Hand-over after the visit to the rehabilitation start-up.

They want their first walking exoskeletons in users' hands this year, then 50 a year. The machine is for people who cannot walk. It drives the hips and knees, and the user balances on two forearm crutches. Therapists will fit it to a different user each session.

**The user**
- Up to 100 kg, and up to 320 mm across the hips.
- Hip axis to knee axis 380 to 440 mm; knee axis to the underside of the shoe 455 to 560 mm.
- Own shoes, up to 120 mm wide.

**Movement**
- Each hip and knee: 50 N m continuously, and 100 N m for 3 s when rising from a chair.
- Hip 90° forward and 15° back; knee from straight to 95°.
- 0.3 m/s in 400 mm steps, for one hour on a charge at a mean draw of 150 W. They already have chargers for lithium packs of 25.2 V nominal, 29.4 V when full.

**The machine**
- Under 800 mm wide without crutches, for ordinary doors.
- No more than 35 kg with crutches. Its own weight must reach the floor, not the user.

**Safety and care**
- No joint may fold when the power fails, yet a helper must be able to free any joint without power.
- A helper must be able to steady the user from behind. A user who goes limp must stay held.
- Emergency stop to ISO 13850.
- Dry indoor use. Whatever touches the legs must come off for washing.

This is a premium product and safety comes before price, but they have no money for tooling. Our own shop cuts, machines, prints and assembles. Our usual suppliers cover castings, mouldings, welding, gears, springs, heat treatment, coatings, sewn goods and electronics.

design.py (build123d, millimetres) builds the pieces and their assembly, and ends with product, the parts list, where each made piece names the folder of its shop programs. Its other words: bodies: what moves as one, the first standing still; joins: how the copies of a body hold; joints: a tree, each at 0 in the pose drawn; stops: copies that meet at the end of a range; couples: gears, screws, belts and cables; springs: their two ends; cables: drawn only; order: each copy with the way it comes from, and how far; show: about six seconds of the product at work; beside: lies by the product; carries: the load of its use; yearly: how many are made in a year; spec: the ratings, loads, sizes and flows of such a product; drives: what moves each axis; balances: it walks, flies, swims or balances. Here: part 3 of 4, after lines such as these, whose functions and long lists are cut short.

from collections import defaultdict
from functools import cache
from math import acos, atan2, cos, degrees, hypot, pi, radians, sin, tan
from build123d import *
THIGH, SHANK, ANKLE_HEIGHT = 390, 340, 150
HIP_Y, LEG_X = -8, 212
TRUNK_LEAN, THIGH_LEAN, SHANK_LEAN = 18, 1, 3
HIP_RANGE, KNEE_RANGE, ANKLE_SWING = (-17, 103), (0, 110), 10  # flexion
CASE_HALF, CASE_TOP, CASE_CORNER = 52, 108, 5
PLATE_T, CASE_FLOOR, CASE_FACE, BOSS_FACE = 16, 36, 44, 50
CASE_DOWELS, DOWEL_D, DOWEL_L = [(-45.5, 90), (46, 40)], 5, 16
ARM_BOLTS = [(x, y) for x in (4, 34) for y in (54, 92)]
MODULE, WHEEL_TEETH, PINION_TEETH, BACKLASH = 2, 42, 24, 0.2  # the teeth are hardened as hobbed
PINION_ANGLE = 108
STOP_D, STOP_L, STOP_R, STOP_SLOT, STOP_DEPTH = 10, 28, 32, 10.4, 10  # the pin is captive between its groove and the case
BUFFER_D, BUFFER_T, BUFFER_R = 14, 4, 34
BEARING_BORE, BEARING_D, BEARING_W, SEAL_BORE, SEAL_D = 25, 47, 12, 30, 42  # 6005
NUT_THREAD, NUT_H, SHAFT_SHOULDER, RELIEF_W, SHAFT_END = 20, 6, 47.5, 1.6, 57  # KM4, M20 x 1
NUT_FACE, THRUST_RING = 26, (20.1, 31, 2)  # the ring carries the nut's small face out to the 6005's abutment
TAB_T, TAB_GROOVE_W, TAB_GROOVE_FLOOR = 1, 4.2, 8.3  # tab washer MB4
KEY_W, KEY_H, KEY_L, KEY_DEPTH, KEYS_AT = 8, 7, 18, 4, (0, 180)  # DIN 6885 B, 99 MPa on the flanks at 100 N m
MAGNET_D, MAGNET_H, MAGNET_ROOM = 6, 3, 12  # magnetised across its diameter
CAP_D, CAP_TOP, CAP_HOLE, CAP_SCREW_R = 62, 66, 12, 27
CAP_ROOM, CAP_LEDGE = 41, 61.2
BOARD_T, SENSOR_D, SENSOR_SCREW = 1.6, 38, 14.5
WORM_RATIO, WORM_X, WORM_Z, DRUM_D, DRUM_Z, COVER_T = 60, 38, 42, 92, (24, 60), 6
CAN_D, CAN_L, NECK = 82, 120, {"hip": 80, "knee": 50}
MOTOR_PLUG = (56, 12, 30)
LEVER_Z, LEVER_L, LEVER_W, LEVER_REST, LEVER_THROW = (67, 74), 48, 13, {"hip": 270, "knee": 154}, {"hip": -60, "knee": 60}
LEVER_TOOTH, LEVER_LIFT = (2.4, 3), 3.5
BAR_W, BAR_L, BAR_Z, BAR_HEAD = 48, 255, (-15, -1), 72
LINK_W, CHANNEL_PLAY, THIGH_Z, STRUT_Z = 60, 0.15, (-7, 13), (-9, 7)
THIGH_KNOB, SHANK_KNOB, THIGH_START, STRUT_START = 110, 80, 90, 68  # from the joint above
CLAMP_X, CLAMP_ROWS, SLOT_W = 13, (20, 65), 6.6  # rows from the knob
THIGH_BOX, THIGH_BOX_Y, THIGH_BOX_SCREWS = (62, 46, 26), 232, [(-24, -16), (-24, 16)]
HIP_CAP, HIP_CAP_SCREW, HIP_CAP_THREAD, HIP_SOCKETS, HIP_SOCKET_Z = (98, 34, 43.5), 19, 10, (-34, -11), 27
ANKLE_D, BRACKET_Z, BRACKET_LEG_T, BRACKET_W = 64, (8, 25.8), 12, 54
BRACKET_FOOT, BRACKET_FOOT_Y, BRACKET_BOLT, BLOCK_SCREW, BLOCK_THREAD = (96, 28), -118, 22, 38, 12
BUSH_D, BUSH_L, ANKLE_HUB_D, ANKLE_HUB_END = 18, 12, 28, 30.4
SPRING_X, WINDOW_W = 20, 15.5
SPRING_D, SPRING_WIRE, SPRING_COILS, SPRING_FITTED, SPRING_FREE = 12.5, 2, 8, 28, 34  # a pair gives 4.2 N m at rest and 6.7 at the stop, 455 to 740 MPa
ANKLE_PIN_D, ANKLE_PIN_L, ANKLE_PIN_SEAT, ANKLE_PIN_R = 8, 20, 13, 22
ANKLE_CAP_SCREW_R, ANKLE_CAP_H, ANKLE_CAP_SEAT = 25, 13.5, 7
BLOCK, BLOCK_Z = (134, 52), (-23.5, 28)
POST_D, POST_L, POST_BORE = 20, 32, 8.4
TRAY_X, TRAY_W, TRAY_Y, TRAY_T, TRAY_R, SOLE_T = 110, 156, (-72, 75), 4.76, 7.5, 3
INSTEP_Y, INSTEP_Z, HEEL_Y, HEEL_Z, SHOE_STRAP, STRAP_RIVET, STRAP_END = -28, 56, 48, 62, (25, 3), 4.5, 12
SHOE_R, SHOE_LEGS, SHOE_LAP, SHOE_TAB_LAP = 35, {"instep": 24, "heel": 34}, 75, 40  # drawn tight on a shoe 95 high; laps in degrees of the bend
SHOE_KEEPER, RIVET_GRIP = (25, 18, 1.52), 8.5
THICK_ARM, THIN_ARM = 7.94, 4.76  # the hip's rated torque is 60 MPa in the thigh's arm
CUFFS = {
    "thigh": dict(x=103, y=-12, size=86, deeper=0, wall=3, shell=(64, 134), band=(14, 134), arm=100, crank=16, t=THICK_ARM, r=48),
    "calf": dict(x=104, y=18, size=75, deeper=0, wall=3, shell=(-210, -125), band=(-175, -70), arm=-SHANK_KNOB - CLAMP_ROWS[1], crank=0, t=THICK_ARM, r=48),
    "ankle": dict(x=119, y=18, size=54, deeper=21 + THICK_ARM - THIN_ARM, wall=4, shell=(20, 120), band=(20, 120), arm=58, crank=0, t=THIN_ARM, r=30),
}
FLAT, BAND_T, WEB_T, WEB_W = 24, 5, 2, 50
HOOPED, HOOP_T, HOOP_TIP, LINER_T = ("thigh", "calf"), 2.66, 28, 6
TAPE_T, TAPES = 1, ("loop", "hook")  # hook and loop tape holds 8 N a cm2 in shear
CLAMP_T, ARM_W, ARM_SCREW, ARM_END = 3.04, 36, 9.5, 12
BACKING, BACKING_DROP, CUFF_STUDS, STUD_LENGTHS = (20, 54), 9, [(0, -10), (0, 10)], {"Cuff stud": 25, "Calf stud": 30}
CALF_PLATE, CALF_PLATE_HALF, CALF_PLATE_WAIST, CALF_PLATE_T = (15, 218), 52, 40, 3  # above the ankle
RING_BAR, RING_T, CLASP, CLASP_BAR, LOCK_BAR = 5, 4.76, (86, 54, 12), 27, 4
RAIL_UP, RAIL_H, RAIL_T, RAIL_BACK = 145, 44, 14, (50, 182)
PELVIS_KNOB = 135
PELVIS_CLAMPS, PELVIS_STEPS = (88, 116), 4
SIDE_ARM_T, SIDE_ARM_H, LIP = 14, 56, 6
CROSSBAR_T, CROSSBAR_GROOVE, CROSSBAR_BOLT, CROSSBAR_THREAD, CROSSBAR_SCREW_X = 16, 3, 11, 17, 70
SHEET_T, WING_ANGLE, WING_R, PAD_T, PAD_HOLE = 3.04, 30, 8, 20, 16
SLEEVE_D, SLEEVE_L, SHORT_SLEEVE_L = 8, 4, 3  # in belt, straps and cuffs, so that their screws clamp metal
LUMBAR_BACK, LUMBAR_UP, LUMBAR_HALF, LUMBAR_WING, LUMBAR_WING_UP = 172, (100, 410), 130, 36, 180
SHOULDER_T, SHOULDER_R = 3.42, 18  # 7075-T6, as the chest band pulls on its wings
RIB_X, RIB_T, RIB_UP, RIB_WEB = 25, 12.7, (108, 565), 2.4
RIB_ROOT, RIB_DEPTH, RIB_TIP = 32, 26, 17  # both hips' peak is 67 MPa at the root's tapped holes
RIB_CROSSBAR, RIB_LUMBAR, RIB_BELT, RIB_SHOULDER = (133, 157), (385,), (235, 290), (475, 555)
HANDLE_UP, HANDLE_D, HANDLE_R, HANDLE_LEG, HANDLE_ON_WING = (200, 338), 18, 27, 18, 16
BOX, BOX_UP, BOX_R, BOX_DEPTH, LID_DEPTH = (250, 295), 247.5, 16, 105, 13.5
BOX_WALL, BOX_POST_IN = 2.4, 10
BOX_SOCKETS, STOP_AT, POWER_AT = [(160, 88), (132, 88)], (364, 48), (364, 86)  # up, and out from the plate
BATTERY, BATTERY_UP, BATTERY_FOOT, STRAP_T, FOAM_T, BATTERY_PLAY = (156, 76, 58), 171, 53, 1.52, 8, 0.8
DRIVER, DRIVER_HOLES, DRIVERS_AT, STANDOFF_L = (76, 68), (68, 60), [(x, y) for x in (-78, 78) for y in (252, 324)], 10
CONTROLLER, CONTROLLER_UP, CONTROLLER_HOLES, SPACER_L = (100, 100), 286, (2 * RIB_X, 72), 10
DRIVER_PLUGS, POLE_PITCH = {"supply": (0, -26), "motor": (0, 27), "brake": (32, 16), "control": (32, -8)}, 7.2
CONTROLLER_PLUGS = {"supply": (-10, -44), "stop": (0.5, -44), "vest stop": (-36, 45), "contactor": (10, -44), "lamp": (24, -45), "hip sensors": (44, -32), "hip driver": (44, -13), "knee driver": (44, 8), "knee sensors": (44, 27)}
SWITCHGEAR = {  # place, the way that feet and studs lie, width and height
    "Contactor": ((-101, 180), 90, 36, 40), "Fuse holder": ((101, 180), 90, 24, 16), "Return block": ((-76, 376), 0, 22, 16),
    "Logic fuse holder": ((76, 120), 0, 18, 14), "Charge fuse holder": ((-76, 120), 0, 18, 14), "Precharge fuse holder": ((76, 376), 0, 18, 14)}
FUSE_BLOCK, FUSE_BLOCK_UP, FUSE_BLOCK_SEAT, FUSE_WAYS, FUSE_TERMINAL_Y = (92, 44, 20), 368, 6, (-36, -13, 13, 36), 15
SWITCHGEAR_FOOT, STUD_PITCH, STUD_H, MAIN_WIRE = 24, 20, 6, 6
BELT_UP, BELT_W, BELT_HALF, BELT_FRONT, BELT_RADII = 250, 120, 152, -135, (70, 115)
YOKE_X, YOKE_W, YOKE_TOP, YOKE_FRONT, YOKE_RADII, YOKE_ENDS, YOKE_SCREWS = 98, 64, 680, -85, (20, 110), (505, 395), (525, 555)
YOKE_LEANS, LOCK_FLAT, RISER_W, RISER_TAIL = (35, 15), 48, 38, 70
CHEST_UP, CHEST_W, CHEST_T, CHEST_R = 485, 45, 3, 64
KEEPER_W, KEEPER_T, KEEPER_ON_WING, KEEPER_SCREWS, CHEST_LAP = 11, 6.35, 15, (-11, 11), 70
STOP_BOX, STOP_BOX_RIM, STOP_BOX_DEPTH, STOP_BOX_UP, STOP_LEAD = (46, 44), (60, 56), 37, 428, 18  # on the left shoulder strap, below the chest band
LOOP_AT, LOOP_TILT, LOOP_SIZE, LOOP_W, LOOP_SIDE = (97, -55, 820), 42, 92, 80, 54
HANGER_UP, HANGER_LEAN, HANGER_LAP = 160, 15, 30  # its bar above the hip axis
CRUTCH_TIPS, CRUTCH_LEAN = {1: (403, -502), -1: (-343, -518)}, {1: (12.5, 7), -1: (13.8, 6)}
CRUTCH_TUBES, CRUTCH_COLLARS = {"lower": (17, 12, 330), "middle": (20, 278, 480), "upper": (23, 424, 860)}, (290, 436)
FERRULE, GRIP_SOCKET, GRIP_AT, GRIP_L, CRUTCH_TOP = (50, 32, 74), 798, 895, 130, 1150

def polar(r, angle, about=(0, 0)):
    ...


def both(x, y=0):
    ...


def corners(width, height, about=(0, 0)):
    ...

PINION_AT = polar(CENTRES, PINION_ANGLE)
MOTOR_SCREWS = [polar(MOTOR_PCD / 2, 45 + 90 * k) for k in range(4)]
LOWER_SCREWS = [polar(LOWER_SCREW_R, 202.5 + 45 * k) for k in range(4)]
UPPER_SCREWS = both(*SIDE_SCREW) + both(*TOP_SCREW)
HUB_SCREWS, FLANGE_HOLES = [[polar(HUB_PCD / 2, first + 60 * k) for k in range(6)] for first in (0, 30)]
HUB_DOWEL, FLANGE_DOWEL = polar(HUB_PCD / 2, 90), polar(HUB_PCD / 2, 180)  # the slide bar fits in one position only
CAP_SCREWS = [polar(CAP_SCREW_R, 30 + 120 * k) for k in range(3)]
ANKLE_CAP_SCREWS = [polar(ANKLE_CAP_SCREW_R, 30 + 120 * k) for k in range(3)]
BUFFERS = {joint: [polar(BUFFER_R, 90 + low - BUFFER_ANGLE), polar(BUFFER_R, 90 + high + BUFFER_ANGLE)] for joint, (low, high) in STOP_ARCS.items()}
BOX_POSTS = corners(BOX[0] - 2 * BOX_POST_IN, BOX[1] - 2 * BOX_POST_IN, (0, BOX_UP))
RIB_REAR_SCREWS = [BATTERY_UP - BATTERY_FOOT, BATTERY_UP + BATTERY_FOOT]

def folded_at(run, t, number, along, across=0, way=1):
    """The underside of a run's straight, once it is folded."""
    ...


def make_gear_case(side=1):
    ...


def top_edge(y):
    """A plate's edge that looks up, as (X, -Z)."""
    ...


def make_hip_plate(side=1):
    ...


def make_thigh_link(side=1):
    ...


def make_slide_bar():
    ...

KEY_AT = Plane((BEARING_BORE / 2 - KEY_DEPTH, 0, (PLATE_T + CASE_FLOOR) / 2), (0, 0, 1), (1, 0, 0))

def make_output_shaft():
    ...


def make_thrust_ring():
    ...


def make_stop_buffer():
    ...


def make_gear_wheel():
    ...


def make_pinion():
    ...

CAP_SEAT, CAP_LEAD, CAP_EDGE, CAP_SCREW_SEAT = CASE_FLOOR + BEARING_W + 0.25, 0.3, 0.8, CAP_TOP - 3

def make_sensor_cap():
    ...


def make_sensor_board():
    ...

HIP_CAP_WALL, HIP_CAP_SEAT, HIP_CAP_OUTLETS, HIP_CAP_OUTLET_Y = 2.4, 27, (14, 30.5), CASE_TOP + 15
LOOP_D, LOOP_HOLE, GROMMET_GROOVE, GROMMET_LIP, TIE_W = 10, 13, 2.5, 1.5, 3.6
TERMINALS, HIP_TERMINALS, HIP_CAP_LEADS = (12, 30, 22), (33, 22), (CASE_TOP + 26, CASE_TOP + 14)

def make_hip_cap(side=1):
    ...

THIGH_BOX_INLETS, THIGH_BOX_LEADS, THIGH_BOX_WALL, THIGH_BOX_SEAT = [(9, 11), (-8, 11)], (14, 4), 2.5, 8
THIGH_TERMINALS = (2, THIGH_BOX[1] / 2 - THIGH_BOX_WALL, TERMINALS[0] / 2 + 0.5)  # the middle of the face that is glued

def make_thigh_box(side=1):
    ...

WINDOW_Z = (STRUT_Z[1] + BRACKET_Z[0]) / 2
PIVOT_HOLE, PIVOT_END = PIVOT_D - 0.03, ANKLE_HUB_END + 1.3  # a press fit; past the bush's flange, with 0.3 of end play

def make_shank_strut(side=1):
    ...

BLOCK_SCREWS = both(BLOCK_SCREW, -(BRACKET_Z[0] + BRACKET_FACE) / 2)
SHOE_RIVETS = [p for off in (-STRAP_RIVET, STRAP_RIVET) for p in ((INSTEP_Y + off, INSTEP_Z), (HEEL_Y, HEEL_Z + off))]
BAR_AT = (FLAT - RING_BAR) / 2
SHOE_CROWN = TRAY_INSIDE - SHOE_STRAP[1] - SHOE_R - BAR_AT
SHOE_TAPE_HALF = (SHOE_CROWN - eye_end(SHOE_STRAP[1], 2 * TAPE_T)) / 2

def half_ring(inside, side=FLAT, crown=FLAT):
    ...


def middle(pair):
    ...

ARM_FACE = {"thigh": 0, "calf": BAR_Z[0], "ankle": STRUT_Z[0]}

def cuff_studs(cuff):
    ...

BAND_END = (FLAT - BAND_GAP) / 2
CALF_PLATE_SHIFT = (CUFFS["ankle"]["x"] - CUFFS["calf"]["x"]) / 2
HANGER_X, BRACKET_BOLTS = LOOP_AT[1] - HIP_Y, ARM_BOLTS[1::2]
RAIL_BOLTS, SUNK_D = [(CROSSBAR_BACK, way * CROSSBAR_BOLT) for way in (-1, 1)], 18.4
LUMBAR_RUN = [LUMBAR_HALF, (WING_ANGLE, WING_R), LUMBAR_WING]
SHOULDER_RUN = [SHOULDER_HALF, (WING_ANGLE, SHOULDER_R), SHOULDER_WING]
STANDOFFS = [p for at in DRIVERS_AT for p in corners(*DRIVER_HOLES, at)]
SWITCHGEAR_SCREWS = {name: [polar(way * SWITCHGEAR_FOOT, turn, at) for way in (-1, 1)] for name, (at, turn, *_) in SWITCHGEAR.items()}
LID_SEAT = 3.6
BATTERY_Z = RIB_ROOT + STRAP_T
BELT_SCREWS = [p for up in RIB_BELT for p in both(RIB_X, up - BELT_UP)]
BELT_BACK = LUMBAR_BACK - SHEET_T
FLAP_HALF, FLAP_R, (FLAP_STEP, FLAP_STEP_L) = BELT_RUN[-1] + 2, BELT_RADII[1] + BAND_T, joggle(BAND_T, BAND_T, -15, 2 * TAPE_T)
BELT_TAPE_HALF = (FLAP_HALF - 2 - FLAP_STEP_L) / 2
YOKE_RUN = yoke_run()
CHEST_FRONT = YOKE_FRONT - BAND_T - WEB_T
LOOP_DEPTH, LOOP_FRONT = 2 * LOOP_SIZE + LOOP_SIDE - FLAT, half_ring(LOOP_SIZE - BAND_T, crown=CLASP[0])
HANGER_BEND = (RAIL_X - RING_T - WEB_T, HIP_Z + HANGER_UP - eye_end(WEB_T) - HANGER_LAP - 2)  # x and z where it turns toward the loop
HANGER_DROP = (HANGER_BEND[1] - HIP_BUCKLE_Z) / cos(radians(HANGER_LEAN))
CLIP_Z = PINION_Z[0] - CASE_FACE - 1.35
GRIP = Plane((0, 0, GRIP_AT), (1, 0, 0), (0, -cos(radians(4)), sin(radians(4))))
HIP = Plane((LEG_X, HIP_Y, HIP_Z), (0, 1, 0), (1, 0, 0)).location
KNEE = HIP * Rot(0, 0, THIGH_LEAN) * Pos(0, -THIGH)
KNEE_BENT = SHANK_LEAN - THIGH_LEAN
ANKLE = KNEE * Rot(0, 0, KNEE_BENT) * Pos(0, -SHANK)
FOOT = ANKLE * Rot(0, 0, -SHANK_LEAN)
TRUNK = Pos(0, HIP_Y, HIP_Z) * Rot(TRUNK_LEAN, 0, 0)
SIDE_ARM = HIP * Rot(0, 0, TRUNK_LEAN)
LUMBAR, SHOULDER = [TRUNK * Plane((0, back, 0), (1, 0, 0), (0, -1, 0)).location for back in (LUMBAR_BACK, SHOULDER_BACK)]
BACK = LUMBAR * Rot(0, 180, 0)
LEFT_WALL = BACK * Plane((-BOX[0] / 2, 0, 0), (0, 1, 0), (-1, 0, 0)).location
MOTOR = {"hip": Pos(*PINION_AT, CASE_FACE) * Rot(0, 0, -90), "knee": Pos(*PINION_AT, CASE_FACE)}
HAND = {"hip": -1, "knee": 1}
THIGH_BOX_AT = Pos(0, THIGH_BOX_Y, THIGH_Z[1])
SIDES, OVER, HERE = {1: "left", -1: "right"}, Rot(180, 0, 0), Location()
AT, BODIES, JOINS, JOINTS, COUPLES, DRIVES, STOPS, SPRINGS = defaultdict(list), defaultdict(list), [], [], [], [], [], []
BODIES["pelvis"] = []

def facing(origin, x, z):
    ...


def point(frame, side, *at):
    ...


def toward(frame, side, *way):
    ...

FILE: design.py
def across(place, side, mirror_axis):
    """The same place on the right side, for a piece that is symmetric along that axis or is made mirrored."""
    if side > 0:
        return place
    p, m = Plane(place), lambda v: Vector(-v.X, v.Y, v.Z)
    return facing(m(p.origin), m(p.x_dir) * (-1 if mirror_axis == "X" else 1), m(p.z_dir) * (-1 if mirror_axis == "Z" else 1))


def each(points, z, turn=HERE):
    return [Pos(x, y, z) * turn for x, y in points]


def on_bar(x):
    """Where webbing lies that leaves a buckle from its bar at x."""
    return Pos(x, 0) * Rot(0, 0, 180 * (x < 0))


def sided(name, side):
    return f"{SIDES[side].capitalize()} {name}"


class Unit:
    """What is put together on the bench before it goes into something larger."""

    def __init__(self, name, body, frame, side=1):
        self.name, self.body, self.frame, self.side, self.steps = name, body, frame, side, []

    def place(self, piece, at=HERE, body=None, mirror_axis="X"):
        AT[piece].append(across(self.frame * at, self.side, mirror_axis))
        BODIES[body or self.body].append(f"{piece}-{len(AT[piece])}")
        return f"{piece}-{len(AT[piece])}"

    def step(self, copies, way=(0, 0, 1), travel=40, at=HERE):
        self.steps.append({"put": copies, "from": toward(self.frame * at, self.side, *way), "travel": travel} if self.steps else {"put": copies})

    def put(self, piece, at=HERE, way=(0, 0, 1), travel=40, join=None, **how):
        """One copy or several, each from that way in its own frame."""
        places = at if isinstance(at, list) else [at]
        copies = [self.place(piece, place, **how) for place in places]
        self.step(copies, way, travel, places[0])
        JOINS.extend([copy, *join] for copy in copies if join)
        return copies if isinstance(at, list) else copies[0]

    def lay(self, piece, at, way, join=None, **how):
        """A band that is threaded or tied where it lies."""
        copy = self.place(piece, at, **how)
        self.steps.append({"put": [copy], "in_place": way})
        JOINS.extend([[copy, *join]] if join else [])
        return copy

    def take(self, unit, way=(0, 0, 1), travel=60, at=HERE):
        group = {"group": unit.name, "steps": unit.steps}
        first = not self.steps
        self.steps += [group, {"put": [f"@{unit.name}"]} if first else {"put": [f"@{unit.name}"], "from": toward(unit.frame * at, unit.side, *way), "travel": travel}]


def hinge(name, on, moves, frame, side, axis, **more):
    JOINTS.append({"name": name, "type": "hinge", "on": on, "moves": moves, "at": point(frame, side, 0, 0, 0), "axis": axis, **more})


def drive(joint, side, frame, angle, fixed, moving, flexion, bent, reach, fit_first=None):
    """A gear motor on its case, the second stage inside, and the slide bar that it turns."""
    name, hand = f"{SIDES[side]} {joint}", HAND[joint] * side
    output, motor, slow, fast = Rot(0, 0, angle), MOTOR[joint], f"{name} pinion", f"{name} armature"
    cap = Unit(f"{name} sensor", fixed, frame, side)
    cover = cap.put("Sensor cap")
    cap.put("Sensor board", Pos(0, 0, CAP_LEDGE) * OVER)
    cap.put("Board screw", each(both(SENSOR_SCREW), CAP_LEDGE - BOARD_T, OVER))
    cap.put("Grommet", Pos(0, 0, CAP_TOP), join=(cover, "press"))

    head = Unit(f"{name} gear head", fixed, frame, side)
    case = head.put(sided("gear case", side))
    head.take(cap)
    head.put("Cap screw", each(CAP_SCREWS, CAP_SCREW_SEAT))
    off = (PINION_ANGLE - angle + 90) % (360 / WHEEL_TEETH)
    mesh = Rot(0, 0, PINION_ANGLE + 180 + 180 / PINION_TEETH + off * WHEEL_TEETH / PINION_TEETH)
    shaft_line = motor * facing((HAND[joint] * WORM_X, 0, WORM_Z), (1, 0, 0), (0, 1, 0))
    can_at = shaft_line * Pos(0, 0, NECK[joint])
    can, armature = head.place("Motor can", can_at), head.place(f"{joint.capitalize()} armature", shaft_line, fast)
    worm_wheel = head.place("Worm wheel", Pos(*PINION_AT, CASE_FACE) * mesh, slow, "Y")
    boss = motor * Pos(HAND[joint] * MOTOR_PLUG[0], MOTOR_PLUG[1])
    housing = head.place(sided(f"{joint} worm housing", side), motor)
    lever = head.place("Release lever", boss * Rot(0, 0, 90 + HAND[joint] * (LEVER_REST[joint] - 90)), f"{name} release", "Y")
    head.step([
        housing, lever, head.place(f"Worm cover {'A' if hand > 0 else 'B'}", motor), can, armature, worm_wheel,
        head.place("Armature bearing", can_at * Pos(0, 0, -9)), head.place("Armature bearing", can_at * Pos(0, 0, 82)), head.place("Worm wheel bearing", motor * Pos(0, 0, -1)),
        head.place("Motor brake", can_at * Pos(0, 0, 89)), head.place("Motor encoder", can_at * Pos(0, 0, 105)),
        head.place("Motor plug", boss * Pos(0, 0, MOTOR_PLUG[2]) * OVER)])
    head.put("Motor screw, thread lock", [Pos(*PINION_AT) * at for at in each(MOTOR_SCREWS, CASE_FLOOR, OVER)])
    pinion = head.put("Pinion", Pos(*PINION_AT) * mesh, (0, 0, -1), body=slow, mirror_axis="Y")
    head.put("Pinion clip", Pos(*PINION_AT, CASE_FACE + CLIP_Z) * mesh, (-1, 0, 0), 12, body=slow, mirror_axis="Y")

    unit = Unit(f"{name} drive", fixed, frame, side)
    keyed = output * Rot(0, 0, -90)
    plate = unit.put(sided("hip plate" if joint == "hip" else "thigh link", side))
    unit.put("Case dowel", each(CASE_DOWELS, PLATE_T - DOWEL_L / 2), join=(plate, "press"))
    buffers = unit.put("Stop buffer", each(BUFFERS[joint], PLATE_T - BUFFER_T), join=(plate, "glue"))
    rings = [[unit.place("Bearing outer ring", Pos(0, 0, z)), unit.place("Bearing inner ring", Pos(0, 0, z), moving)] for z in (PLATE_T - BEARING_W, CASE_FLOOR)]
    unit.step(rings[0])
    unit.put("Shaft seal", Pos(0, 0, -0.3), (0, 0, -1), join=(plate, "press"))
    shaft = unit.put("Output shaft", keyed, (0, 0, -1), 70, body=moving, mirror_axis="Y")
    for turn in KEYS_AT:
        unit.put("Key", keyed * Rot(0, 0, turn) * KEY_AT.location, travel=10, body=moving, mirror_axis="Y")
    gear = Unit(f"{name} wheel", moving, frame * keyed, side)
    wheel = gear.put("Gear wheel", mirror_axis="Y")
    pin = gear.put("Stop pin", Pos(-STOP_R, 0, PLATE_T - STOP_DEPTH + 0.5), (0, 0, -1), join=(wheel, "press"))
    unit.take(gear)
    unit.step(rings[1])
    unit.put("Thrust ring", Pos(0, 0, CASE_FLOOR + BEARING_W), body=moving)
    unit.put("Tab washer", keyed * Pos(0, 0, CASE_FLOOR + BEARING_W + THRUST_RING[2]), body=moving, mirror_axis="Y")
    unit.put("Locknut", keyed * Pos(0, 0, CASE_FLOOR + BEARING_W + THRUST_RING[2] + TAB_T), body=moving)
    unit.put("Sensor magnet", Pos(0, 0, SHAFT_END - MAGNET_H), body=moving, join=(shaft, "glue"))
    if fit_first:
        fit_first(unit)
    unit.take(head)
    unit.put("Case screw", each(LOWER_SCREWS, CASE_FACE - 4.5))
    unit.put("Plate screw", each(UPPER_SCREWS, 4.5, OVER))
    arm = Unit(f"{name} bar", moving, frame * output, side)
    bar = arm.put("Slide bar")
    arm.put("Hub dowel", Pos(*HUB_DOWEL, BAR_Z[0] + 1), join=(bar, "press"))
    unit.take(arm, (0, 0, -1))
    unit.put("Hub screw, thread lock", [output * at for at in each(HUB_SCREWS, BAR_Z[0] + 4, OVER)], body=moving)
    JOINS.extend([[rings[0][0], plate, "press"], [rings[0][1], shaft, "press"], [rings[1][1], shaft, "press"]])

    axis = [flexion, 0, 0]
    hinge(name, fixed, moving, frame, side, axis, range=[end - bent for end in reach])
    hinge(slow, fixed, slow, frame * motor, side, axis)
    hinge(fast, fixed, fast, frame * shaft_line, side, toward(frame * shaft_line, side, 0, 0, 1))
    release = f"{name} release"
    hinge(release, fixed, release, frame * boss * Pos(0, 0, LEVER_Z[0]), side, [side, 0, 0], type="turn-slide", holds_by=[lever, housing],
          range={"slide": [0, LEVER_LIFT], "turn": sorted([0, LEVER_THROW[joint] * hand])}, after={f"{release}.slide": LEVER_LIFT})
    COUPLES.append({"follows": slow, "drive": name, "ratio": -WHEEL_TEETH / PINION_TEETH, "between": [pinion, wheel]})
    COUPLES.append({"follows": fast, "drive": slow, "ratio": WORM_RATIO, "between": [armature, worm_wheel], "unit": True})
    DRIVES.append({"joint": name, "by": [can, armature], "rated": 50, "peak": 100, "speed": 183, "brake": True})
    if joint == "knee":
        STOPS.append({"joint": name, "at": -bent, "between": [pin, buffers[0]]})
    return unit


def plunger(unit, kind, at, **how):
    """Sets a length in steps of 10: thigh 360 to 460, shank 340 to 440, pelvis up to 30 deeper."""
    unit.step([unit.place(f"{kind} plunger", at, **how), unit.place(f"{kind} plunger knob", at, **how)])


def behind(name, link, inward, up):
    """A cuff's rear flat, looking into the cuff; link is the frame that the cuff's sizes are measured in."""
    size = CUFFS[name]
    return link * facing((size["y"] + size["size"] + size["deeper"] - inward, up, size["x"] - LEG_X), (0, 0, 1), (-1, 0, 0))


def cuff_arm(unit, name, link, body):
    at = link * Pos(0, CUFFS[name]["arm"] - CUFFS[name]["crank"], ARM_FACE[name]) * OVER
    screw = {"thigh": "Cuff arm screw, thread lock", "calf": "Clamp screw", "ankle": "Sheet screw, thread lock"}[name]
    unit.put(sided("thigh cuff arm", unit.side) if name == "thigh" else f"{name.capitalize()} cuff arm", at, body=body, mirror_axis="Y")
    unit.put(screw, [at * place for place in each(both(ARM_SCREW if name == "ankle" else CLAMP_X), CUFFS[name]["t"])], body=body)


def cuff_nuts(unit, name, link, body):
    rear = behind(name, link, -CUFFS[name]["t"], CUFFS[name]["arm"]) * OVER
    if name != "thigh":
        unit.put("Short sleeve", [rear * at for at in each(CUFF_STUDS, 0)], body=body)
        rear = rear * Pos(0, 0, CALF_PLATE_T)
    unit.put("Harness washer", [rear * at for at in each(CUFF_STUDS, 0)], body=body)
    unit.put("Harness nut", [rear * at for at in each(CUFF_STUDS, 1)], body=body)


def buckled(unit, name, body, at, tab, tab_at):
    """A buckle with its tab threaded on, ready to be sewn."""
    pair = Unit(f"{SIDES[unit.side]} {name} buckle", body, unit.frame, unit.side)
    pair.put("Buckle", at)
    return pair, pair.lay(tab, tab_at, "threaded", mirror_axis="Y")

def cuff(side, name, link, body):
    """Sewn on the bench: the lined shell, band and flap, and the strap that draws the last two together."""
    size, title = CUFFS[name], name.capitalize()
    front = lambda out: link * facing((size["y"] - size["size"] - out, middle(size["band"]), size["x"] - LEG_X), (0, 0, -1), (1, 0, 0))
    unit, inside = Unit(f"{SIDES[side]} {name} cuff", body, HIP, side), behind(name, link, size["wall"], middle(size["shell"]))
    shell = unit.put(f"{title} shell", behind(name, link, 0, middle(size["shell"])))
    backing = Unit(f"{SIDES[side]} {name} backing", body, HIP * inside, side)
    if name in HOOPED:
        plate = backing.put(f"{title} hoop")
        t, sleeve = HOOP_T, "Short sleeve"
    else:
        plate = backing.put("Backing plate", Pos(0, size["arm"] - middle(size["shell"])))
        t, sleeve = SHEET_T, "Strap sleeve"
    backing.put("Calf stud" if name == "calf" else "Cuff stud", each(cuff_studs(name), t, OVER), (0, 0, -1), join=(plate, "press"))
    backing.put(sleeve, each(cuff_studs(name), 0, OVER))
    unit.take(backing, travel=130)
    unit.put(f"{title} liner", inside * Pos(0, 0, t), travel=110, join=(plate, "glue"))
    band = unit.put(f"{title} band", front(BAND_T), (0, 0, -1), 100, (shell, "sew"), mirror_axis="Y")
    flap_at = front(BAND_T) * folded_at(half_ring(size["size"]), BAND_T, 1, FLAT - BAND_END / 2, way=-1)
    flap = unit.put(f"{title} flap", flap_at, (1, 0, -1), 40, (shell, "sew"), mirror_axis="Y")
    strap_at, run = front(BAND_T + WEB_T), half_ring(size["size"] + BAND_T)
    buckle_at = strap_at * folded_at(run, WEB_T, 1, FLAT / 2, way=-1)
    pair, tab = buckled(unit, name, body, buckle_at * OVER, f"{title} buckle tab", buckle_at * Pos(-BAR_AT, 0))
    unit.take(pair, (0, 0, -1), 60, strap_at)
    JOINS.append([tab, flap, "sew"])
    strap = unit.lay(f"{title} strap", strap_at, "threaded", (band, "sew"), mirror_axis="Y")
    for k, kind in enumerate(TAPES, 1):
        unit.lay(f"{title} {kind} tape", front(BAND_T + WEB_T + k * TAPE_T), "threaded", (strap, "sew"), mirror_axis="Y")
    if (name, unit.side) in (("calf", 1), ("thigh", -1)):
        hung = folded_at(run, WEB_T, 1, FLAT / 2, 20) if name == "calf" else Pos(0, 20)
        unit.put(f"{title} pull strap", strap_at * hung * Pos(0, 0, -WEB_T - 2 * TAPE_T) * Rot(0, 180, 0), travel=10, join=(strap, "sew"))
    return unit


def junction(name, body, frame, side, piece, strip_at, way, mouths):
    """A box with the splices of its cables. A tie on each loop, behind the grommet, takes the pull."""
    box = Unit(f"{SIDES[side]} {name}", body, frame, side)
    shell = box.put(piece)
    for at in mouths:
        box.put("Loop grommet", at, travel=8, join=(shell, "snap"), mirror_axis="Y")
        box.lay("Cable tie", at * Pos(0, 0, -GROMMET_GROOVE - GROMMET_LIP), "tied", mirror_axis="Y")
    box.put("Terminal strip", strip_at, way, join=(shell, "glue"), mirror_axis="Y")
    return box


def thigh_box(unit):
    strip_at, mouths = facing(THIGH_TERMINALS, (0, 0, -1), (0, -1, 0)), each(THIGH_BOX_INLETS, THIGH_BOX[2], Rot(0, 0, -90))
    unit.take(junction("thigh box", unit.body, KNEE * THIGH_BOX_AT, unit.side, sided("thigh box", unit.side), strip_at, (1, 0, 0), mouths), travel=30)
    unit.put("Box screw", [THIGH_BOX_AT * at for at in each(THIGH_BOX_SCREWS, THIGH_BOX_SEAT)])


def plugs(unit, places):
    for name, at in zip(("Knee plug", "Plug"), places):
        unit.put(name, at)


def socket(unit, places, wall):
    """For the knee, the hip and, where there is a third, the charger."""
    for name, at in zip(("Knee socket", "Socket", "Charge socket"), places):
        unit.put(name, at)
    unit.put("Socket nut", [at * Pos(0, 0, -wall) * OVER for at in places], travel=16)


def foot(side):
    name = f"{SIDES[side]} foot"
    unit = Unit(name, name, FOOT, side)
    tray_at = facing((0, SOLE_T - ANKLE_HEIGHT, TRAY_X - LEG_X), (0, 0, 1), (0, 1, 0))
    bolts = both(BRACKET_BOLT, BRACKET_FOOT_Y)
    tray = unit.put(sided("foot tray", side), tray_at)
    unit.put("Post", each(bolts, BRACKET_Z[0] - POST_L))
    bracket = unit.put("Ankle bracket")
    unit.put("Post bolt, thread lock", each(bolts, BRACKET_Z[0] - POST_L - TRAY_T, OVER), travel=50)
    for at in (Pos(0, 0, BRACKET_Z[0]) * OVER, Pos(0, 0, ANKLE_HUB_END)):
        unit.put("Ankle bush", at, travel=15, join=(bracket, "press"))
    unit.put("Sole", tray_at * OVER, join=(tray, "glue"))
    crowns = {"instep": Pos(0, INSTEP_Y, INSTEP_Z - STRAP_END - SOLE_T + SHOE_LEGS["instep"] + SHOE_R),
              "heel": facing((0, HEEL_Y - STRAP_END + SHOE_LEGS["heel"] + SHOE_R, HEEL_Z - SOLE_T), (1, 0, 0), (0, 1, 0))}
    ends = {1: [], -1: []}
    for part, crown in crowns.items():
        binding = Unit(f"{SIDES[side]} {part} binding", name, FOOT * tray_at * crown, side)
        binding.put("Shoe buckle", Pos(0, 0, SHOE_STRAP[1]))
        for way, piece in ((1, "buckle tab"), (-1, "strap")):
            ends[way].append(binding.lay(f"{part.capitalize()} {piece}", on_bar(way * BAR_AT), "threaded", mirror_axis="Y"))
        for k, kind in enumerate(TAPES):
            binding.lay(f"Shoe {kind} tape", on_bar(-BAR_AT) * Pos(SHOE_CROWN - SHOE_TAPE_HALF, 0, SHOE_STRAP[1] + k * TAPE_T), "threaded", (ends[-1][-1], "sew"), mirror_axis="Y")
        unit.take(binding, travel=70)
    for way in (1, -1):
        inside = way * (TRAY_W / 2 - RIVET_GRIP + SHOE_KEEPER[2])
        keepers = unit.put("Strap keeper", [tray_at * facing((inside, y, z - SOLE_T), along, (-way, 0, 0)) for y, z, along in ((INSTEP_Y, INSTEP_Z, (0, 1, 0)), (HEEL_Y, HEEL_Z, (0, 0, 1)))], travel=12)
        rivets = unit.put("Strap rivet", [tray_at * facing((way * TRAY_W / 2, y, z - SOLE_T), (0, 1, 0), (way, 0, 0)) for y, z in SHOE_RIVETS], travel=12)
        JOINS.extend([rivet, piece, "stake"] for rivet, *held in zip(rivets, 2 * ends[way], 2 * keepers) for piece in (*held, tray))
    unit.put("Heel block", travel=50)
    unit.put("Block screw, thread lock", [top_edge(BLOCK[1] - ANKLE_HEIGHT).location * Pos(x, z) for x, z in BLOCK_SCREWS], travel=20)
    return unit, bracket


def leg(side):
    thigh, shank, sole = [f"{SIDES[side]} {link}" for link in ("thigh", "shank", "foot")]
    hip = drive("hip", side, HIP, THIGH_LEAN, "pelvis", thigh, -1, TRUNK_LEAN - THIGH_LEAN, HIP_RANGE)
    hip.put(sided("side arm", side), Rot(0, 0, TRUNK_LEAN), (0, 0, -1))
    hip.put("Arm bolt, thread lock", each(ARM_BOLTS[::2], -SIDE_ARM_T, OVER))
    hip.put("Loop bracket", Pos(0, 0, -SIDE_ARM_T - RING_T * (side > 0)), (0, 0, -1), mirror_axis="Z")
    hip.put("Bracket bolt, thread lock", each(BRACKET_BOLTS, -SIDE_ARM_T - RING_T, OVER))
    plunger(hip, "Long", Rot(0, 0, TRUNK_LEAN) * Pos(PELVIS_KNOB, RAIL_UP))
    roof = top_edge(CASE_TOP + HIP_CAP[1]).location
    strip_at = roof * Pos(HIP_TERMINALS[0], -HIP_TERMINALS[1], -3) * OVER
    mouths = [facing((HIP_CAP[0] / 2, HIP_CAP_OUTLET_Y, z), (0, 1, 0), (1, 0, 0)) for z in HIP_CAP_OUTLETS]
    cap = junction("hip cap", "pelvis", HIP, side, sided("hip cap", side), strip_at, (0, 0, 1), mouths)
    socket(cap, [roof * Pos(x, -HIP_SOCKET_Z) for x in HIP_SOCKETS], 3)
    hip.take(cap, (0, 1, 0), 15)
    hip.put("Hip cap screw", [top_edge(CASE_TOP + HIP_CAP_SEAT).location * Pos(*p) for p in both(HIP_CAP_SCREW, -PLATE_T / 2)])
    plugs(hip, [roof * Pos(x, -HIP_SOCKET_Z, 2) for x in HIP_SOCKETS])

    knee = drive("knee", side, KNEE, KNEE_BENT, thigh, shank, 1, KNEE_BENT, KNEE_RANGE, thigh_box)
    plunger(knee, "Long", Pos(0, THIGH - THIGH_KNOB, THIGH_Z[1]))
    hip.take(knee)
    link = HIP.inverse() * KNEE
    for row in CLAMP_ROWS:
        clamp(hip, link * Pos(0, THIGH - THIGH_KNOB - row, BAR_Z[0]), thigh)

    lower = Unit(shank, shank, ANKLE, side)
    strut = lower.put(sided("shank strut", side))
    plunger(lower, "Short", Pos(0, SHANK - SHANK_KNOB, STRUT_Z[1]))
    lower.put("Ankle pivot", way=(0, 0, -1), travel=50, join=(strut, "press"))
    level = Rot(0, 0, -SHANK_LEAN)
    pin = lower.put("Ankle pin", level * Pos(0, ANKLE_PIN_R, STRUT_Z[1] - ANKLE_PIN_SEAT), join=(strut, "press"))
    for x in (-SPRING_X, SPRING_X):
        spring = lower.put("Ankle spring", level * facing((x, -SPRING_FITTED / 2, WINDOW_Z), (1, 0, 0), (0, 1, 0)), (0, -1, 0))
        ends = [point(FOOT, side, x, way * SPRING_FITTED / 2, WINDOW_Z) for way in (-1, 1)]
        SPRINGS.append({"copy": spring, "from": [shank, ends[0]], "to": [sole, ends[1]], "window": True})
    tray, bracket = foot(side)
    lower.take(tray, travel=30)
    lower.put("Pivot washer", Pos(0, 0, PIVOT_END))
    lower.put("Pivot screw, thread lock", Pos(0, 0, PIVOT_END + 2))
    lower.put("Ankle cap", level * Pos(0, 0, BRACKET_Z[1]), body=sole)
    lower.put("Ankle cap screw", [level * at for at in each(ANKLE_CAP_SCREWS, BRACKET_Z[1] + ANKLE_CAP_SEAT)], body=sole)
    hinge(f"{SIDES[side]} ankle", shank, sole, ANKLE, side, [-1, 0, 0], range=[-ANKLE_SWING, ANKLE_SWING])
    STOPS.extend({"joint": f"{SIDES[side]} ankle", "at": way * ANKLE_SWING, "between": [pin, bracket]} for way in (-1, 1))
    hip.take(lower, travel=20)
    strut_at = HIP.inverse() * ANKLE
    clamp(hip, strut_at * Pos(0, SHANK - SHANK_KNOB - CLAMP_ROWS[0], BAR_Z[0]), shank, "Short clamp screw")
    links = {"ankle": (strut_at, shank), "calf": (strut_at * Pos(0, SHANK), shank), "thigh": (link, thigh)}
    for name, on in links.items():
        cuff_arm(hip, name, *on)
    for name, on in links.items():
        hip.take(cuff(side, name, *on), travel=180, at=behind(name, on[0], 0, 0))
    hip.put("Calf plate", behind("ankle", strut_at, -THIN_ARM, 0) * Rot(0, 180, 0) * Pos(CALF_PLATE_SHIFT, 0, CALF_PLATE_T * (side < 0)), travel=20, body=shank, mirror_axis="Z")
    for name, on in links.items():
        cuff_nuts(hip, name, *on)
    return hip


def clamp(unit, at, body, screw="Clamp screw"):
    unit.put("Clamp plate", at * OVER, body=body)
    unit.put(screw, [at * OVER * place for place in each(both(CLAMP_X), CLAMP_T)], body=body)


def back_unit(whole):
    whole.frame, whole.side = BACK, 1
    for name, (at, turn, *_) in SWITCHGEAR.items():
        whole.put(name, Pos(*at) * Rot(0, 0, turn - 90))
        whole.put("Switchgear screw, thread lock", each(SWITCHGEAR_SCREWS[name], 5))
    whole.put("Driver board", [Pos(x, y, STANDOFF_L - SHEET_T) * Rot(0, 0, 180 * (x < 0)) for x, y in DRIVERS_AT])
    whole.put("Board screw", each(STANDOFFS, STANDOFF_L - SHEET_T + BOARD_T))
    posts = corners(*CONTROLLER_HOLES, (0, CONTROLLER_UP))
    whole.put("Board spacer", each(posts, RIB_DEPTH))
    whole.put("Controller board", Pos(0, CONTROLLER_UP, RIB_DEPTH + SPACER_L))
    whole.put("Controller screw", each(posts, RIB_DEPTH + SPACER_L + BOARD_T))
    whole.put("Distribution block", Pos(0, FUSE_BLOCK_UP, RIB_DEPTH))
    whole.put("Box screw", each(both(RIB_X, FUSE_BLOCK_UP), RIB_DEPTH + FUSE_BLOCK_SEAT))
    whole.put("Battery tray", Pos(0, BATTERY_UP, RIB_ROOT))
    battery = whole.put("Battery", Pos(0, BATTERY_UP, BATTERY_Z))
    whole.put("Battery pad", Pos(0, BATTERY_UP, BATTERY_Z + BATTERY[2]), join=(battery, "glue"))
    whole.put("Battery strap", facing((0, BATTERY_UP, BATTERY_Z + BATTERY[2] + 0.7 * FOAM_T + STRAP_T), (0, 1, 0), (0, 0, -1)), (0, 0, -1), 75)
    whole.put("Sheet screw, thread lock", each([p for up in RIB_REAR_SCREWS for p in both(RIB_X, up)], BATTERY_Z + STRAP_T))

    case = Unit("back case", "pelvis", BACK)
    shell = case.put("Back case")
    case.put("Insert", each(BOX_POSTS, 0, OVER), join=(shell, "press"))  # knurled, and pressed in hot
    case.put("Insert", each(BOX_POSTS, BOX_DEPTH), join=(shell, "press"))
    case.frame, on_wall = LEFT_WALL, lambda up, out: Pos(up, -out)
    socket(case, [on_wall(*p) for p in (*BOX_SOCKETS, POWER_AT)], BOX_WALL)
    case.put("Dust cap", on_wall(*POWER_AT) * Pos(0, 0, 2))
    case.put("Grommet", on_wall(*STOP_AT), join=(shell, "press"))
    case.side = -1
    socket(case, [on_wall(*p) for p in BOX_SOCKETS], BOX_WALL)
    for name, at in (("Stop button", STOP_AT), ("Power button", POWER_AT)):
        case.put(name, on_wall(*at))
        case.put(f"{name} nut", on_wall(*at) * Pos(0, 0, -BOX_WALL) * OVER)
    case.frame, case.side = BACK, 1
    whole.take(case, travel=110)
    whole.put("Lid screw", each(BOX_POSTS, -SHEET_T, OVER))
    whole.put("Back lid", Pos(0, 0, BOX_DEPTH))
    whole.put("Lid screw", each(BOX_POSTS, BOX_DEPTH + LID_SEAT))


def vest(whole):
    """Chest band and shoulder straps are sewn on the bench, and fixed to the back of the shoulder plate. Its pad goes over all heads."""
    unit = Unit("vest", "pelvis", TRUNK * facing((0, CHEST_FRONT, CHEST_UP), (1, 0, 0), (0, -1, 0)))
    unit.put("Clasp")
    halves = {side: unit.lay("Chest band", on_bar(side * CLASP_BAR), "threaded") for side in SIDES}
    for side in SIDES:
        yoke = Unit(f"{SIDES[side]} shoulder", "pelvis", SHOULDER * Pos(side * YOKE_X, YOKE_SCREWS[0], -BAND_T) * Rot(0, 0, 90))
        strap = yoke.put("Shoulder strap")
        lock = Unit(f"{SIDES[side]} shoulder lock", "pelvis", yoke.frame * folded_at(YOKE_RUN, BAND_T, 3, LOCK_FLAT / 2) * OVER)
        lock.put("Shoulder lock")
        lock.lay("Shoulder tab", on_bar(-BAR_AT), "threaded", (strap, "sew"))
        lock.lay("Shoulder riser", on_bar(BAR_AT), "threaded", (halves[side], "sew"))
        yoke.take(lock)
        unit.take(yoke, (1, 0, 0), 80)
    stop = Unit("vest stop", "pelvis", TRUNK * facing((YOKE_X, YOKE_FRONT - BAND_T, STOP_BOX_UP), (1, 0, 0), (0, -1, 0)))
    box = stop.put("Stop box", join=("Shoulder strap-1", "sew"))
    stop.put("Grommet", facing((STOP_BOX[0] / 2, 0, STOP_LEAD), (0, 1, 0), (1, 0, 0)), join=(box, "press"))
    stop.put("Stop button", Pos(0, 0, STOP_BOX_DEPTH))
    stop.put("Stop button nut", Pos(0, 0, STOP_BOX_DEPTH - BOX_WALL) * OVER)
    unit.take(stop)
    unit.frame, wings = SHOULDER, [folded_at(SHOULDER_RUN, SHOULDER_T, 1, KEEPER_ON_WING, CHEST_UP, way) for way in SIDES]
    for wing in wings:
        unit.put("Band keeper", wing * Pos(0, 0, -SHORT_SLEEVE_L) * OVER, (0, 1, 0), CHEST_W + 5)
        unit.put("Short sleeve", [wing * Pos(0, y, -SHORT_SLEEVE_L) for y in KEEPER_SCREWS], travel=8)
    whole.side, whole.frame, unit.frame = 1, SHOULDER, TRUNK
    whole.take(unit, travel=160)
    for wing in wings:
        whole.put("Sheet screw, thread lock", [wing * Pos(0, y, SHOULDER_T) for y in KEEPER_SCREWS], travel=16)
    screws = [p for up in YOKE_SCREWS for p in both(YOKE_X, up)]
    whole.put("Harness screw", each(screws, SHOULDER_T))
    for piece, z in (("Strap sleeve", 0), ("Harness washer", -SLEEVE_L), ("Harness nut", -SLEEVE_L - 1)):
        whole.put(piece, each(screws, z, OVER), travel=20)
    whole.put("Shoulder pad", Pos(0, 0, SHOULDER_T), join=("Shoulder plate-1", "glue"))


def waist(whole):
    whole.side, whole.frame = 1, LUMBAR
    whole.put("Crossbar pad", Pos(0, RAIL_UP, SHEET_T + CROSSBAR_T), join=("Crossbar-1", "glue"))
    whole.put("Lumbar pad", Pos(0, 0, SHEET_T), join=("Lumbar plate-1", "glue"))
    whole.frame = LUMBAR * Pos(0, BELT_UP, SHEET_T)
    unit = Unit("belt", "pelvis", whole.frame)
    belt = unit.put("Waist belt")
    unit.put("Belt pad", Pos(0, 0, BAND_T), (0, 1, 0), BELT_W + 10, (belt, "glue"))
    front = Pos(0, 0, BELT_BACK - BELT_FRONT) * OVER
    tapes = [unit.put(f"Belt {kind} tape", front * Pos(FLAP_HALF - BELT_TAPE_HALF, 0, -k * TAPE_T), (0, 0, -1)) for k, kind in enumerate(TAPES, 1)]
    flap = unit.put("Belt flap", front * Pos(0, 0, -BAND_T), (0, 0, -1), join=(belt, "sew"))
    JOINS.extend([tape, band, "sew"] for tape, band in zip(tapes, (belt, flap)))
    whole.take(unit, travel=80)
    for piece, z in (("Strap sleeve", 0), ("Harness washer", SLEEVE_L), ("Long sheet screw, thread lock", SLEEVE_L + 1)):
        whole.put(piece, each(BELT_SCREWS, z), travel=45)


def groin_loop(whole, side):
    ring = Pos(*LOOP_AT) * Rot(0, -LOOP_TILT, 0) * facing((0, LOOP_DEPTH / 2, 0), (1, 0, 0), (0, -1, 0))
    hung = Pos(HANGER_BEND[0], LOOP_AT[1], HANGER_BEND[1]) * Rot(0, HANGER_LEAN, 0) * facing((0, 0, -HANGER_DROP), (0, 0, 1), (1, 0, 0))
    unit, lock = Unit(f"{SIDES[side]} groin loop", "pelvis", ring, side), Unit(f"{SIDES[side]} hanger lock", "pelvis", hung, side)
    loop = unit.put("Groin loop")
    unit.put("Clasp", Pos(0, 0, LOOP_DEPTH))
    for way in (1, -1):
        unit.lay("Loop strap", Pos(0, 0, LOOP_DEPTH) * on_bar(way * CLASP_BAR), "threaded", (loop, "sew"), mirror_axis="Y")
    lock.put("Hanger lock", mirror_axis="Y")
    lock.lay("Loop tab", on_bar(-BAR_AT), "threaded", (loop, "sew"), mirror_axis="Y")
    unit.take(lock)
    whole.frame, whole.side = hung, side
    whole.take(unit, travel=200)
    whole.lay("Loop hanger", on_bar(BAR_AT), "threaded", mirror_axis="Y")


def crutch(side):
    back, inward = CRUTCH_LEAN[side]
    tilt = acos(cos(radians(back)) * cos(radians(inward)))
    x, y = CRUTCH_TIPS[side]
    stands = Pos(abs(x), y, (FERRULE[0] / 2 - 4) * sin(tilt) + 4 - 4 * cos(tilt)) * Rot(-back, 0, 0) * Rot(0, -inward, 0)
    body = f"{SIDES[side]} crutch"
    JOINTS.append({"name": body, "type": "slide", "on": "pelvis", "moves": body, "at": point(stands, side, 0, 0, GRIP_AT), "axis": [side, 0, 0], "range": [0, 400], "loose": True})
    unit, end = Unit("", body, stands, side), GRIP.location * Pos(0, 0, GRIP_L)
    copies = [unit.place("Crutch ferrule"), unit.place("Crutch handle"), *[unit.place(f"Crutch {name} tube") for name in CRUTCH_TUBES],
              *[unit.place(f"Crutch {name} collar", Pos(0, 0, z)) for name, z in zip(("middle", "upper"), CRUTCH_COLLARS)],
              unit.place("Crutch button bezel", end), unit.place("Crutch button", end)]
    return copies


def exoskeleton():
    whole = Unit("", "pelvis", LUMBAR)
    plate = whole.put("Lumbar plate")
    whole.put("Standoff", each(STANDOFFS, SHEET_T, OVER), (0, 0, -1), join=(plate, "press"))
    whole.frame = TRUNK
    whole.put("Spine rib", [facing((x - RIB_T / 2, LUMBAR_BACK, 0), (0, 1, 0), (1, 0, 0)) for x in (-RIB_X, RIB_X)], (1, 0, 0))
    whole.frame = LUMBAR
    whole.put("Sheet screw, thread lock", each([p for up in RIB_LUMBAR for p in both(RIB_X, up)], SHEET_T))
    whole.put("Crossbar", Pos(0, RAIL_UP, SHEET_T))
    whole.put("Crossbar screw", each([p for up in RIB_CROSSBAR for p in both(RIB_X, up)], SHEET_T + CROSSBAR_T - 5))
    whole.put("Sheet screw, thread lock", each(both(CROSSBAR_SCREW_X, RAIL_UP), 0, OVER))
    whole.frame = SHOULDER
    whole.put("Shoulder plate")
    whole.put("Sheet screw, thread lock", each([p for up in RIB_SHOULDER for p in both(RIB_X, up)], SHOULDER_T))
    back_unit(whole)
    for side in SIDES:
        whole.side, whole.frame = side, LUMBAR * folded_at(LUMBAR_RUN, SHEET_T, 1, HANDLE_ON_WING) * OVER
        ends = [(0, -up) for up in HANDLE_UP]
        whole.put("Post", each(ends, 0))
        whole.put("Handle", Pos(0, -middle(HANDLE_UP), POST_L))
        whole.put("Post bolt, thread lock", each(ends, -SHEET_T, OVER), travel=50)
        whole.frame = LEFT_WALL
        plugs(whole, [Pos(up, -out, 2) for up, out in BOX_SOCKETS])
        whole.frame = SIDE_ARM * Pos(0, RAIL_UP, -SIDE_ARM_T)
        whole.put("Pelvis rail", mirror_axis="Y")
        whole.put("Rail bolt, thread lock", each(RAIL_BOLTS, -0.25))
    for side in SIDES:
        whole.take(leg(side))
        whole.side, whole.frame = side, SIDE_ARM
        for back in PELVIS_CLAMPS:
            clamp(whole, Pos(back, RAIL_UP, -SIDE_ARM_T - RAIL_T) * Rot(0, 0, 90), "pelvis")
    vest(whole)
    waist(whole)
    for side in SIDES:
        groin_loop(whole, side)
    return whole.steps


ORDER = exoskeleton()
CRUTCHES = [crutch(side) for side in SIDES]

RED, BLACK, GREY = "red rubber", "black rubber", "grey rubber"


def cable(d, finish, frame, side, corners, body="pelvis", r=None, ends_on=None):
    """Runs from corner to corner, and rounds each with a radius of r, or as far as its legs allow."""
    p = [Vector(point(frame, side, *corner)) for corner in corners]
    ways = [(b - a).normalized() for a, b in zip(p, p[1:])]
    turns = [0] + [tan(radians(a.get_angle(b)) / 2) for a, b in zip(ways, ways[1:])] + [0]
    fits = [(b - a).length / (s + t) if s + t else 0 for a, b, s, t in zip(p, p[1:], turns, turns[1:])]
    marks = [(p[0], ways[0])]
    for k in range(1, len(p) - 1):
        back = turns[k] * min(fits[k - 1], fits[k], r or 1000)
        marks += [(p[k] - ways[k - 1] * back, ways[k - 1]), (p[k] + ways[k] * back, ways[k])]
    marks.append((p[-1], ways[-1]))
    marks = [mark for k, mark in enumerate(marks) if k == 0 or (mark[0] - marks[k - 1][0]).length > 0.5]
    on = lambda k: ends_on if ends_on and k >= len(marks) / 2 else body
    return {"d": d, "finish": finish, "through": [[on(k), [round(v, 2) for v in at], [round(v, 3) for v in way]] for k, (at, way) in enumerate(marks)]}


def leg_cables(side):
    thigh, cables, local = f"{SIDES[side]} thigh", [], lambda frame, *at: tuple((HIP.inverse() * frame * Pos(*at)).position)
    roof, (block_x, block_z), box_z, half = CASE_TOP + HIP_CAP[1], HIP_TERMINALS, THIGH_Z[1], TERMINALS[0] / 2
    for k, ((up, out), x) in enumerate(zip(BOX_SOCKETS, HIP_SOCKETS)):  # from the back case to the hip: knee, then hip
        arch = [local(LEFT_WALL, up, -out, 20), local(LEFT_WALL, up, -out, 122 - 8 * k), (88, 292 - 16 * k, 46 - 8 * k), (x, 262 - 18 * k, HIP_SOCKET_Z), (x, roof + 20, HIP_SOCKET_Z)]
        cables.append(cable(10, BLACK, HIP, side, arch))
        for d, finish, across_z, along_x in ((3, RED, -1.8, -1.5), (3, BLACK, 1.8, -1.5), (2.5, GREY, 0, 2.5)):
            tail, z = (x + along_x, roof - 14, HIP_SOCKET_Z + across_z), 19 + 12 * k + 2 * across_z
            cables.append(cable(d, finish, HIP, side, [tail, (tail[0], roof - 27, tail[2]), (block_x - half, roof - 20, z)], r=4 * d))
    for k, (z, (x, y)) in enumerate(zip(HIP_CAP_OUTLETS, THIGH_BOX_INLETS)):  # the loop over the hip: knee motor and brake, then its sensors
        inlet = lambda back, up, out: local(KNEE * THIGH_BOX_AT, x + back, y + up, out)
        loop = [(block_x + half, HIP_CAP_OUTLET_Y, z), (200, HIP_CAP_OUTLET_Y, z), (166 - 6 * k, 40, z - 2), (190 - 10 * k, -56 + 12 * k, 112 + 14 * k),
                inlet(0, 2 + 10 * k, 104 + 22 * k), inlet(0, 0, 60), inlet(0, 0, THIGH_TERMINALS[2] + half)]
        cables.append(cable(LOOP_D, BLACK, HIP, side, loop, ends_on=thigh))
    plug_x, plug_y, plug_z = MOTOR_PLUG[0], MOTOR_PLUG[1], CASE_FACE + MOTOR_PLUG[2] - 7
    start = [(block_x, y, block_z + TERMINALS[1] / 2) for y in HIP_CAP_LEADS]
    plug = (PINION_AT[0] + plug_y + 13, PINION_AT[1] + plug_x, plug_z)
    sensor = [(0, 0, CAP_TOP + 22), (0, 0, CAP_LEDGE)]
    cables.append(cable(6, BLACK, HIP, side, [start[0], (*start[0][:2], plug_z), plug], r=20))
    cables.append(cable(4, BLACK, HIP, side, [start[1], (*start[1][:2], 58), (42, 50, 58), (30, 4, CAP_TOP + 22), *sensor]))
    start = [(x, THIGH_BOX_Y + THIGH_TERMINALS[1] - TERMINALS[2], box_z + THIGH_TERMINALS[2]) for x in THIGH_BOX_LEADS]
    plug = (PINION_AT[0] + plug_x + 8, PINION_AT[1] + plug_y, plug_z)
    cables.append(cable(6, BLACK, KNEE, side, [start[0], (start[0][0], 180, start[0][2]), (66, 172, 32), (74, 124, 64), (plug[0] + 28, plug[1], plug_z), plug], thigh))
    cables.append(cable(4, BLACK, KNEE, side, [start[1], (start[1][0], 160, start[1][2]), (40, 134, 26), (62, 112, 50), (52, 30, 54), (30, 4, CAP_TOP + 22), *sensor], thigh))
    return cables


def case_cables():
    lead = lambda d, finish, *corners: cable(d, finish, BACK, 1, corners, r=4 * d)
    hop = lambda d, finish, a, b, z: lead(d, finish, a, (*a[:2], z), (*b[:2], z), b)

    def stud(name, way):
        at, turn, _, height = SWITCHGEAR[name]
        return (*polar(way * STUD_PITCH / 2, turn, at), height + STUD_H)

    def controller(name, side=1, along=0):
        x, y = CONTROLLER_PLUGS[name]
        return side * x + along, CONTROLLER_UP + y, RIB_DEPTH + SPACER_L + BOARD_T

    def to_wall(d, finish, a, at, depth, side=1, shift=0):
        """From a terminal to the tail of a socket or button."""
        x, y, z = side * (BOX[0] / 2 - depth), at[0] + shift, at[1]
        past_battery = [(side * 84, BATTERY_UP + 52, z)] * (y < BATTERY_UP < a[1] - 70) + [(side * 80, a[1], z)] * (abs(a[0]) < 80 and a[1] < BATTERY_UP < y)
        rise = [(*a[:2], z / 2), (side * 86, a[1], z)] if y < BATTERY_UP < a[1] < BATTERY_UP + 70 else [(*a[:2], z)]
        return lead(d, finish, a, *rise, *past_battery, (x - side * 26, y, z), (x, y, z))

    fuse_in, fuse_out, minus = stud("Fuse holder", 1), stud("Fuse holder", -1), {side: stud("Return block", side) for side in SIDES}
    plus, *fused = [(x, FUSE_BLOCK_UP + FUSE_TERMINAL_Y, RIB_DEPTH + FUSE_BLOCK[2] + STUD_H) for x in (0, *FUSE_WAYS)]
    top, coil = BATTERY_UP + BATTERY[1] / 2, [(*polar(way * 10, 0, SWITCHGEAR["Contactor"][0]), SWITCHGEAR["Contactor"][3]) for way in (-1, 1)]
    logic, charge, precharge = [[stud(f"{name} fuse holder", way) for way in (-1, 1)] for name in ("Logic", "Charge", "Precharge")]
    cables = [
        lead(MAIN_WIRE, RED, (BATTERY[0] / 2, fuse_in[1], 62), (*fuse_in[:2], 62), fuse_in), hop(MAIN_WIRE, RED, fuse_out, stud("Contactor", -1), 106), hop(MAIN_WIRE, RED, stud("Contactor", 1), plus, 96),
        lead(MAIN_WIRE, BLACK, (-56, top, 66), (*minus[1][:2], 66), minus[1]),
        lead(2, RED, (charge[1][0], top - BATTERY[1], 50), (*charge[1][:2], 50), charge[1]), to_wall(2, RED, charge[0], POWER_AT, 14, -1, 3),  # charging
        lead(2, BLACK, (-48, top, 74), (-48, POWER_AT[0] - 3, POWER_AT[1]), (14 - BOX[0] / 2, POWER_AT[0] - 3, POWER_AT[1])),
        hop(MAIN_WIRE, RED, fuse_out, logic[1], 44), to_wall(2, RED, logic[0], POWER_AT, 28, shift=-3), to_wall(2, RED, controller("supply", along=-2), POWER_AT, 28, shift=3), hop(2, BLACK, minus[-1], controller("supply", along=2), 64),
        to_wall(3, GREY, controller("lamp"), (POWER_AT[0], POWER_AT[1] + 4), 28),
    ]
    for finish, along, end, z in ((RED, -2, coil[0], 78), (BLACK, 0, coil[1], 58)):
        a = controller("contactor", along=along)
        cables.append(lead(2, finish, a, (*a[:2], z), (end[0], top + 30, z), (*end[:2], z), end))
    cables += [hop(2, RED, controller("contactor", along=2), precharge[1], 80), hop(MAIN_WIRE, RED, precharge[0], plus, 78)]  # precharge, and the rail's volts
    for a, z, shift in ((controller("stop", along=-1), 66, -3), (controller("stop", along=1), 72, 3)):
        y, x = STOP_AT[0] + shift, BOX[0] / 2 - 32
        cables.append(lead(2, RED, a, (*a[:2], z), (x - 22, y, z), (x - 22, y, STOP_AT[1]), (x, y, STOP_AT[1])))
    a, (y, z), up, front = controller("vest stop"), STOP_AT, STOP_BOX_UP, YOKE_FRONT - BAND_T - STOP_LEAD - LUMBAR_BACK
    cables.append(lead(4, BLACK, a, (*a[:2], z), (-71, y, z), (-150, y, z), (-150, up, 20), (-198, up, -60), (-198, up, -230), (-160, up, front), (-YOKE_X - 10, up, front)))  # under the left arm to the vest
    for (x, y), fuse in zip(DRIVERS_AT, fused):
        side, joint = (1 if x > 0 else -1), "hip" if y < CONTROLLER_UP else "knee"
        pad = lambda name, pole=0: (x + side * (DRIVER_PLUGS[name][0] + pole * POLE_PITCH / 2), y + side * DRIVER_PLUGS[name][1], STANDOFF_L - SHEET_T + BOARD_T)
        up, out = BOX_SOCKETS[joint == "hip"]
        cables += [hop(3, RED, fuse, pad("supply", 1), 74), hop(3, BLACK, minus[side], pad("supply", -1), 61), hop(4, GREY, controller(f"{joint} driver", side), pad("control"), 68)]
        for d, finish, a, dy, dz in ((3, RED, pad("motor", -1), -2, -2), (3, BLACK, pad("motor", 1), 2, -2), (2.5, GREY, pad("brake"), -2, 2), (3, GREY, controller(f"{joint} sensors", side), 2, 2)):
            cables.append(to_wall(d, finish, a, (up, out + dz), 14, side, dy))
    return cables

# Supply rails
#   battery   25.2 V 10 Ah (29.4 V when full), 120 A from two 60 A cells side by side, through its own protection board and the 80 A slow fuse, on 10 mm2;
#             charged through the capped socket and a 5 A fuse
#   drives    25.2 V, 54 A with all four at rated torque, 110 A for 3 s at their peak: fuse, 120 A contactor, the distribution block's stud;
#             from there a 25 A blade fuse, a terminal and a 2.5 mm2 lead for each driver board, and back by the return block
#   logic     25.2 V 0.6 A: main fuse, its own 5 A fuse, power button, controller board, where it becomes 3.3 V 0.4 A for processor, tilt sensor, radio, sensors, sounder and lamp
# Each of the four joints has
#   motor     13 A rated, 27 A for 3 s, read in the motor's lead and cut at 29 A either way by its driver board: pair to the case's 30 A socket, thick cable to the hip cap, 2.5 mm2 lead to the motor's plug
#   brake     24 V 0.4 A, spring applied, on the driver board's high-side switch and 1 A fuse, fed from the drives' rail, with a release line of its own: same socket, cable and lead
#   encoder   in the motor, channels A and B to the controller: same lead, cable and socket, then the controller's sensor plug
#   lever     switch in the gear motor, closed while the freewheel lever is locked in drive: as the encoder
#   angle     sensor board over the output shaft, 0 to 3.3 V to the controller: thin lead through the grommet, then as the encoder
#   The knee's cores pass the hip cap's splices and go on through the two loops to the thigh box; these are long enough for the longest thigh at full flexion
# The two stop buttons, on the back case and the vest, are in series by way of the controller board. Either breaks the contactor's coil circuit and clears the controller's latch, as the watchdog, a reset and a lifted lever do: the motors lose power and the brakes close, the logic stays on.
#   Letting it out starts nothing: that takes a new command. The controller precharges and reads the drives' rail through a 2 A fuse of its own
# Without power, the lever on each gear motor frees its joint
# The controller's sounder announces each move and warns of a low battery or a trip; the power button's ring shows charge and faults, by a lead of four cores
# The buttons in the crutch grips reach the controller by radio
CABLES = [*leg_cables(1), *leg_cables(-1), *case_cables()]

if __name__ == "__main__":
    assembly = Compound(children=[
        *[place * make_gear_case(1) for place in AT["Left gear case"]],  # Left gear case
        *[place * make_gear_case(-1) for place in AT["Right gear case"]],  # Right gear case
        *[place * make_hip_plate(1) for place in AT["Left hip plate"]],  # Left hip plate
        *[place * make_hip_plate(-1) for place in AT["Right hip plate"]],  # Right hip plate
        *[place * make_thigh_link(1) for place in AT["Left thigh link"]],  # Left thigh link
        *[place * make_thigh_link(-1) for place in AT["Right thigh link"]],  # Right thigh link
        *[place * make_slide_bar() for place in AT["Slide bar"]],  # Slide bar
        *[place * make_output_shaft() for place in AT["Output shaft"]],  # Output shaft
        *[place * make_thrust_ring() for place in AT["Thrust ring"]],  # Thrust ring
        *[place * make_stop_buffer() for place in AT["Stop buffer"]],  # Stop buffer
        *[place * make_gear_wheel() for place in AT["Gear wheel"]],  # Gear wheel
        *[place * make_pinion() for place in AT["Pinion"]],  # Pinion
        *[place * make_sensor_cap() for place in AT["Sensor cap"]],  # Sensor cap
        *[place * make_sensor_board() for place in AT["Sensor board"]],  # Sensor board
        *[place * make_hip_cap(1) for place in AT["Left hip cap"]],  # Left hip cap
        *[place * make_hip_cap(-1) for place in AT["Right hip cap"]],  # Right hip cap
        *[place * make_thigh_box(1) for place in AT["Left thigh box"]],  # Left thigh box
        *[place * make_thigh_box(-1) for place in AT["Right thigh box"]],  # Right thigh box
        *[place * make_shank_strut(1) for place in AT["Left shank strut"]],  # Left shank strut
        *[place * make_shank_strut(-1) for place in AT["Right shank strut"]],  # Right shank strut
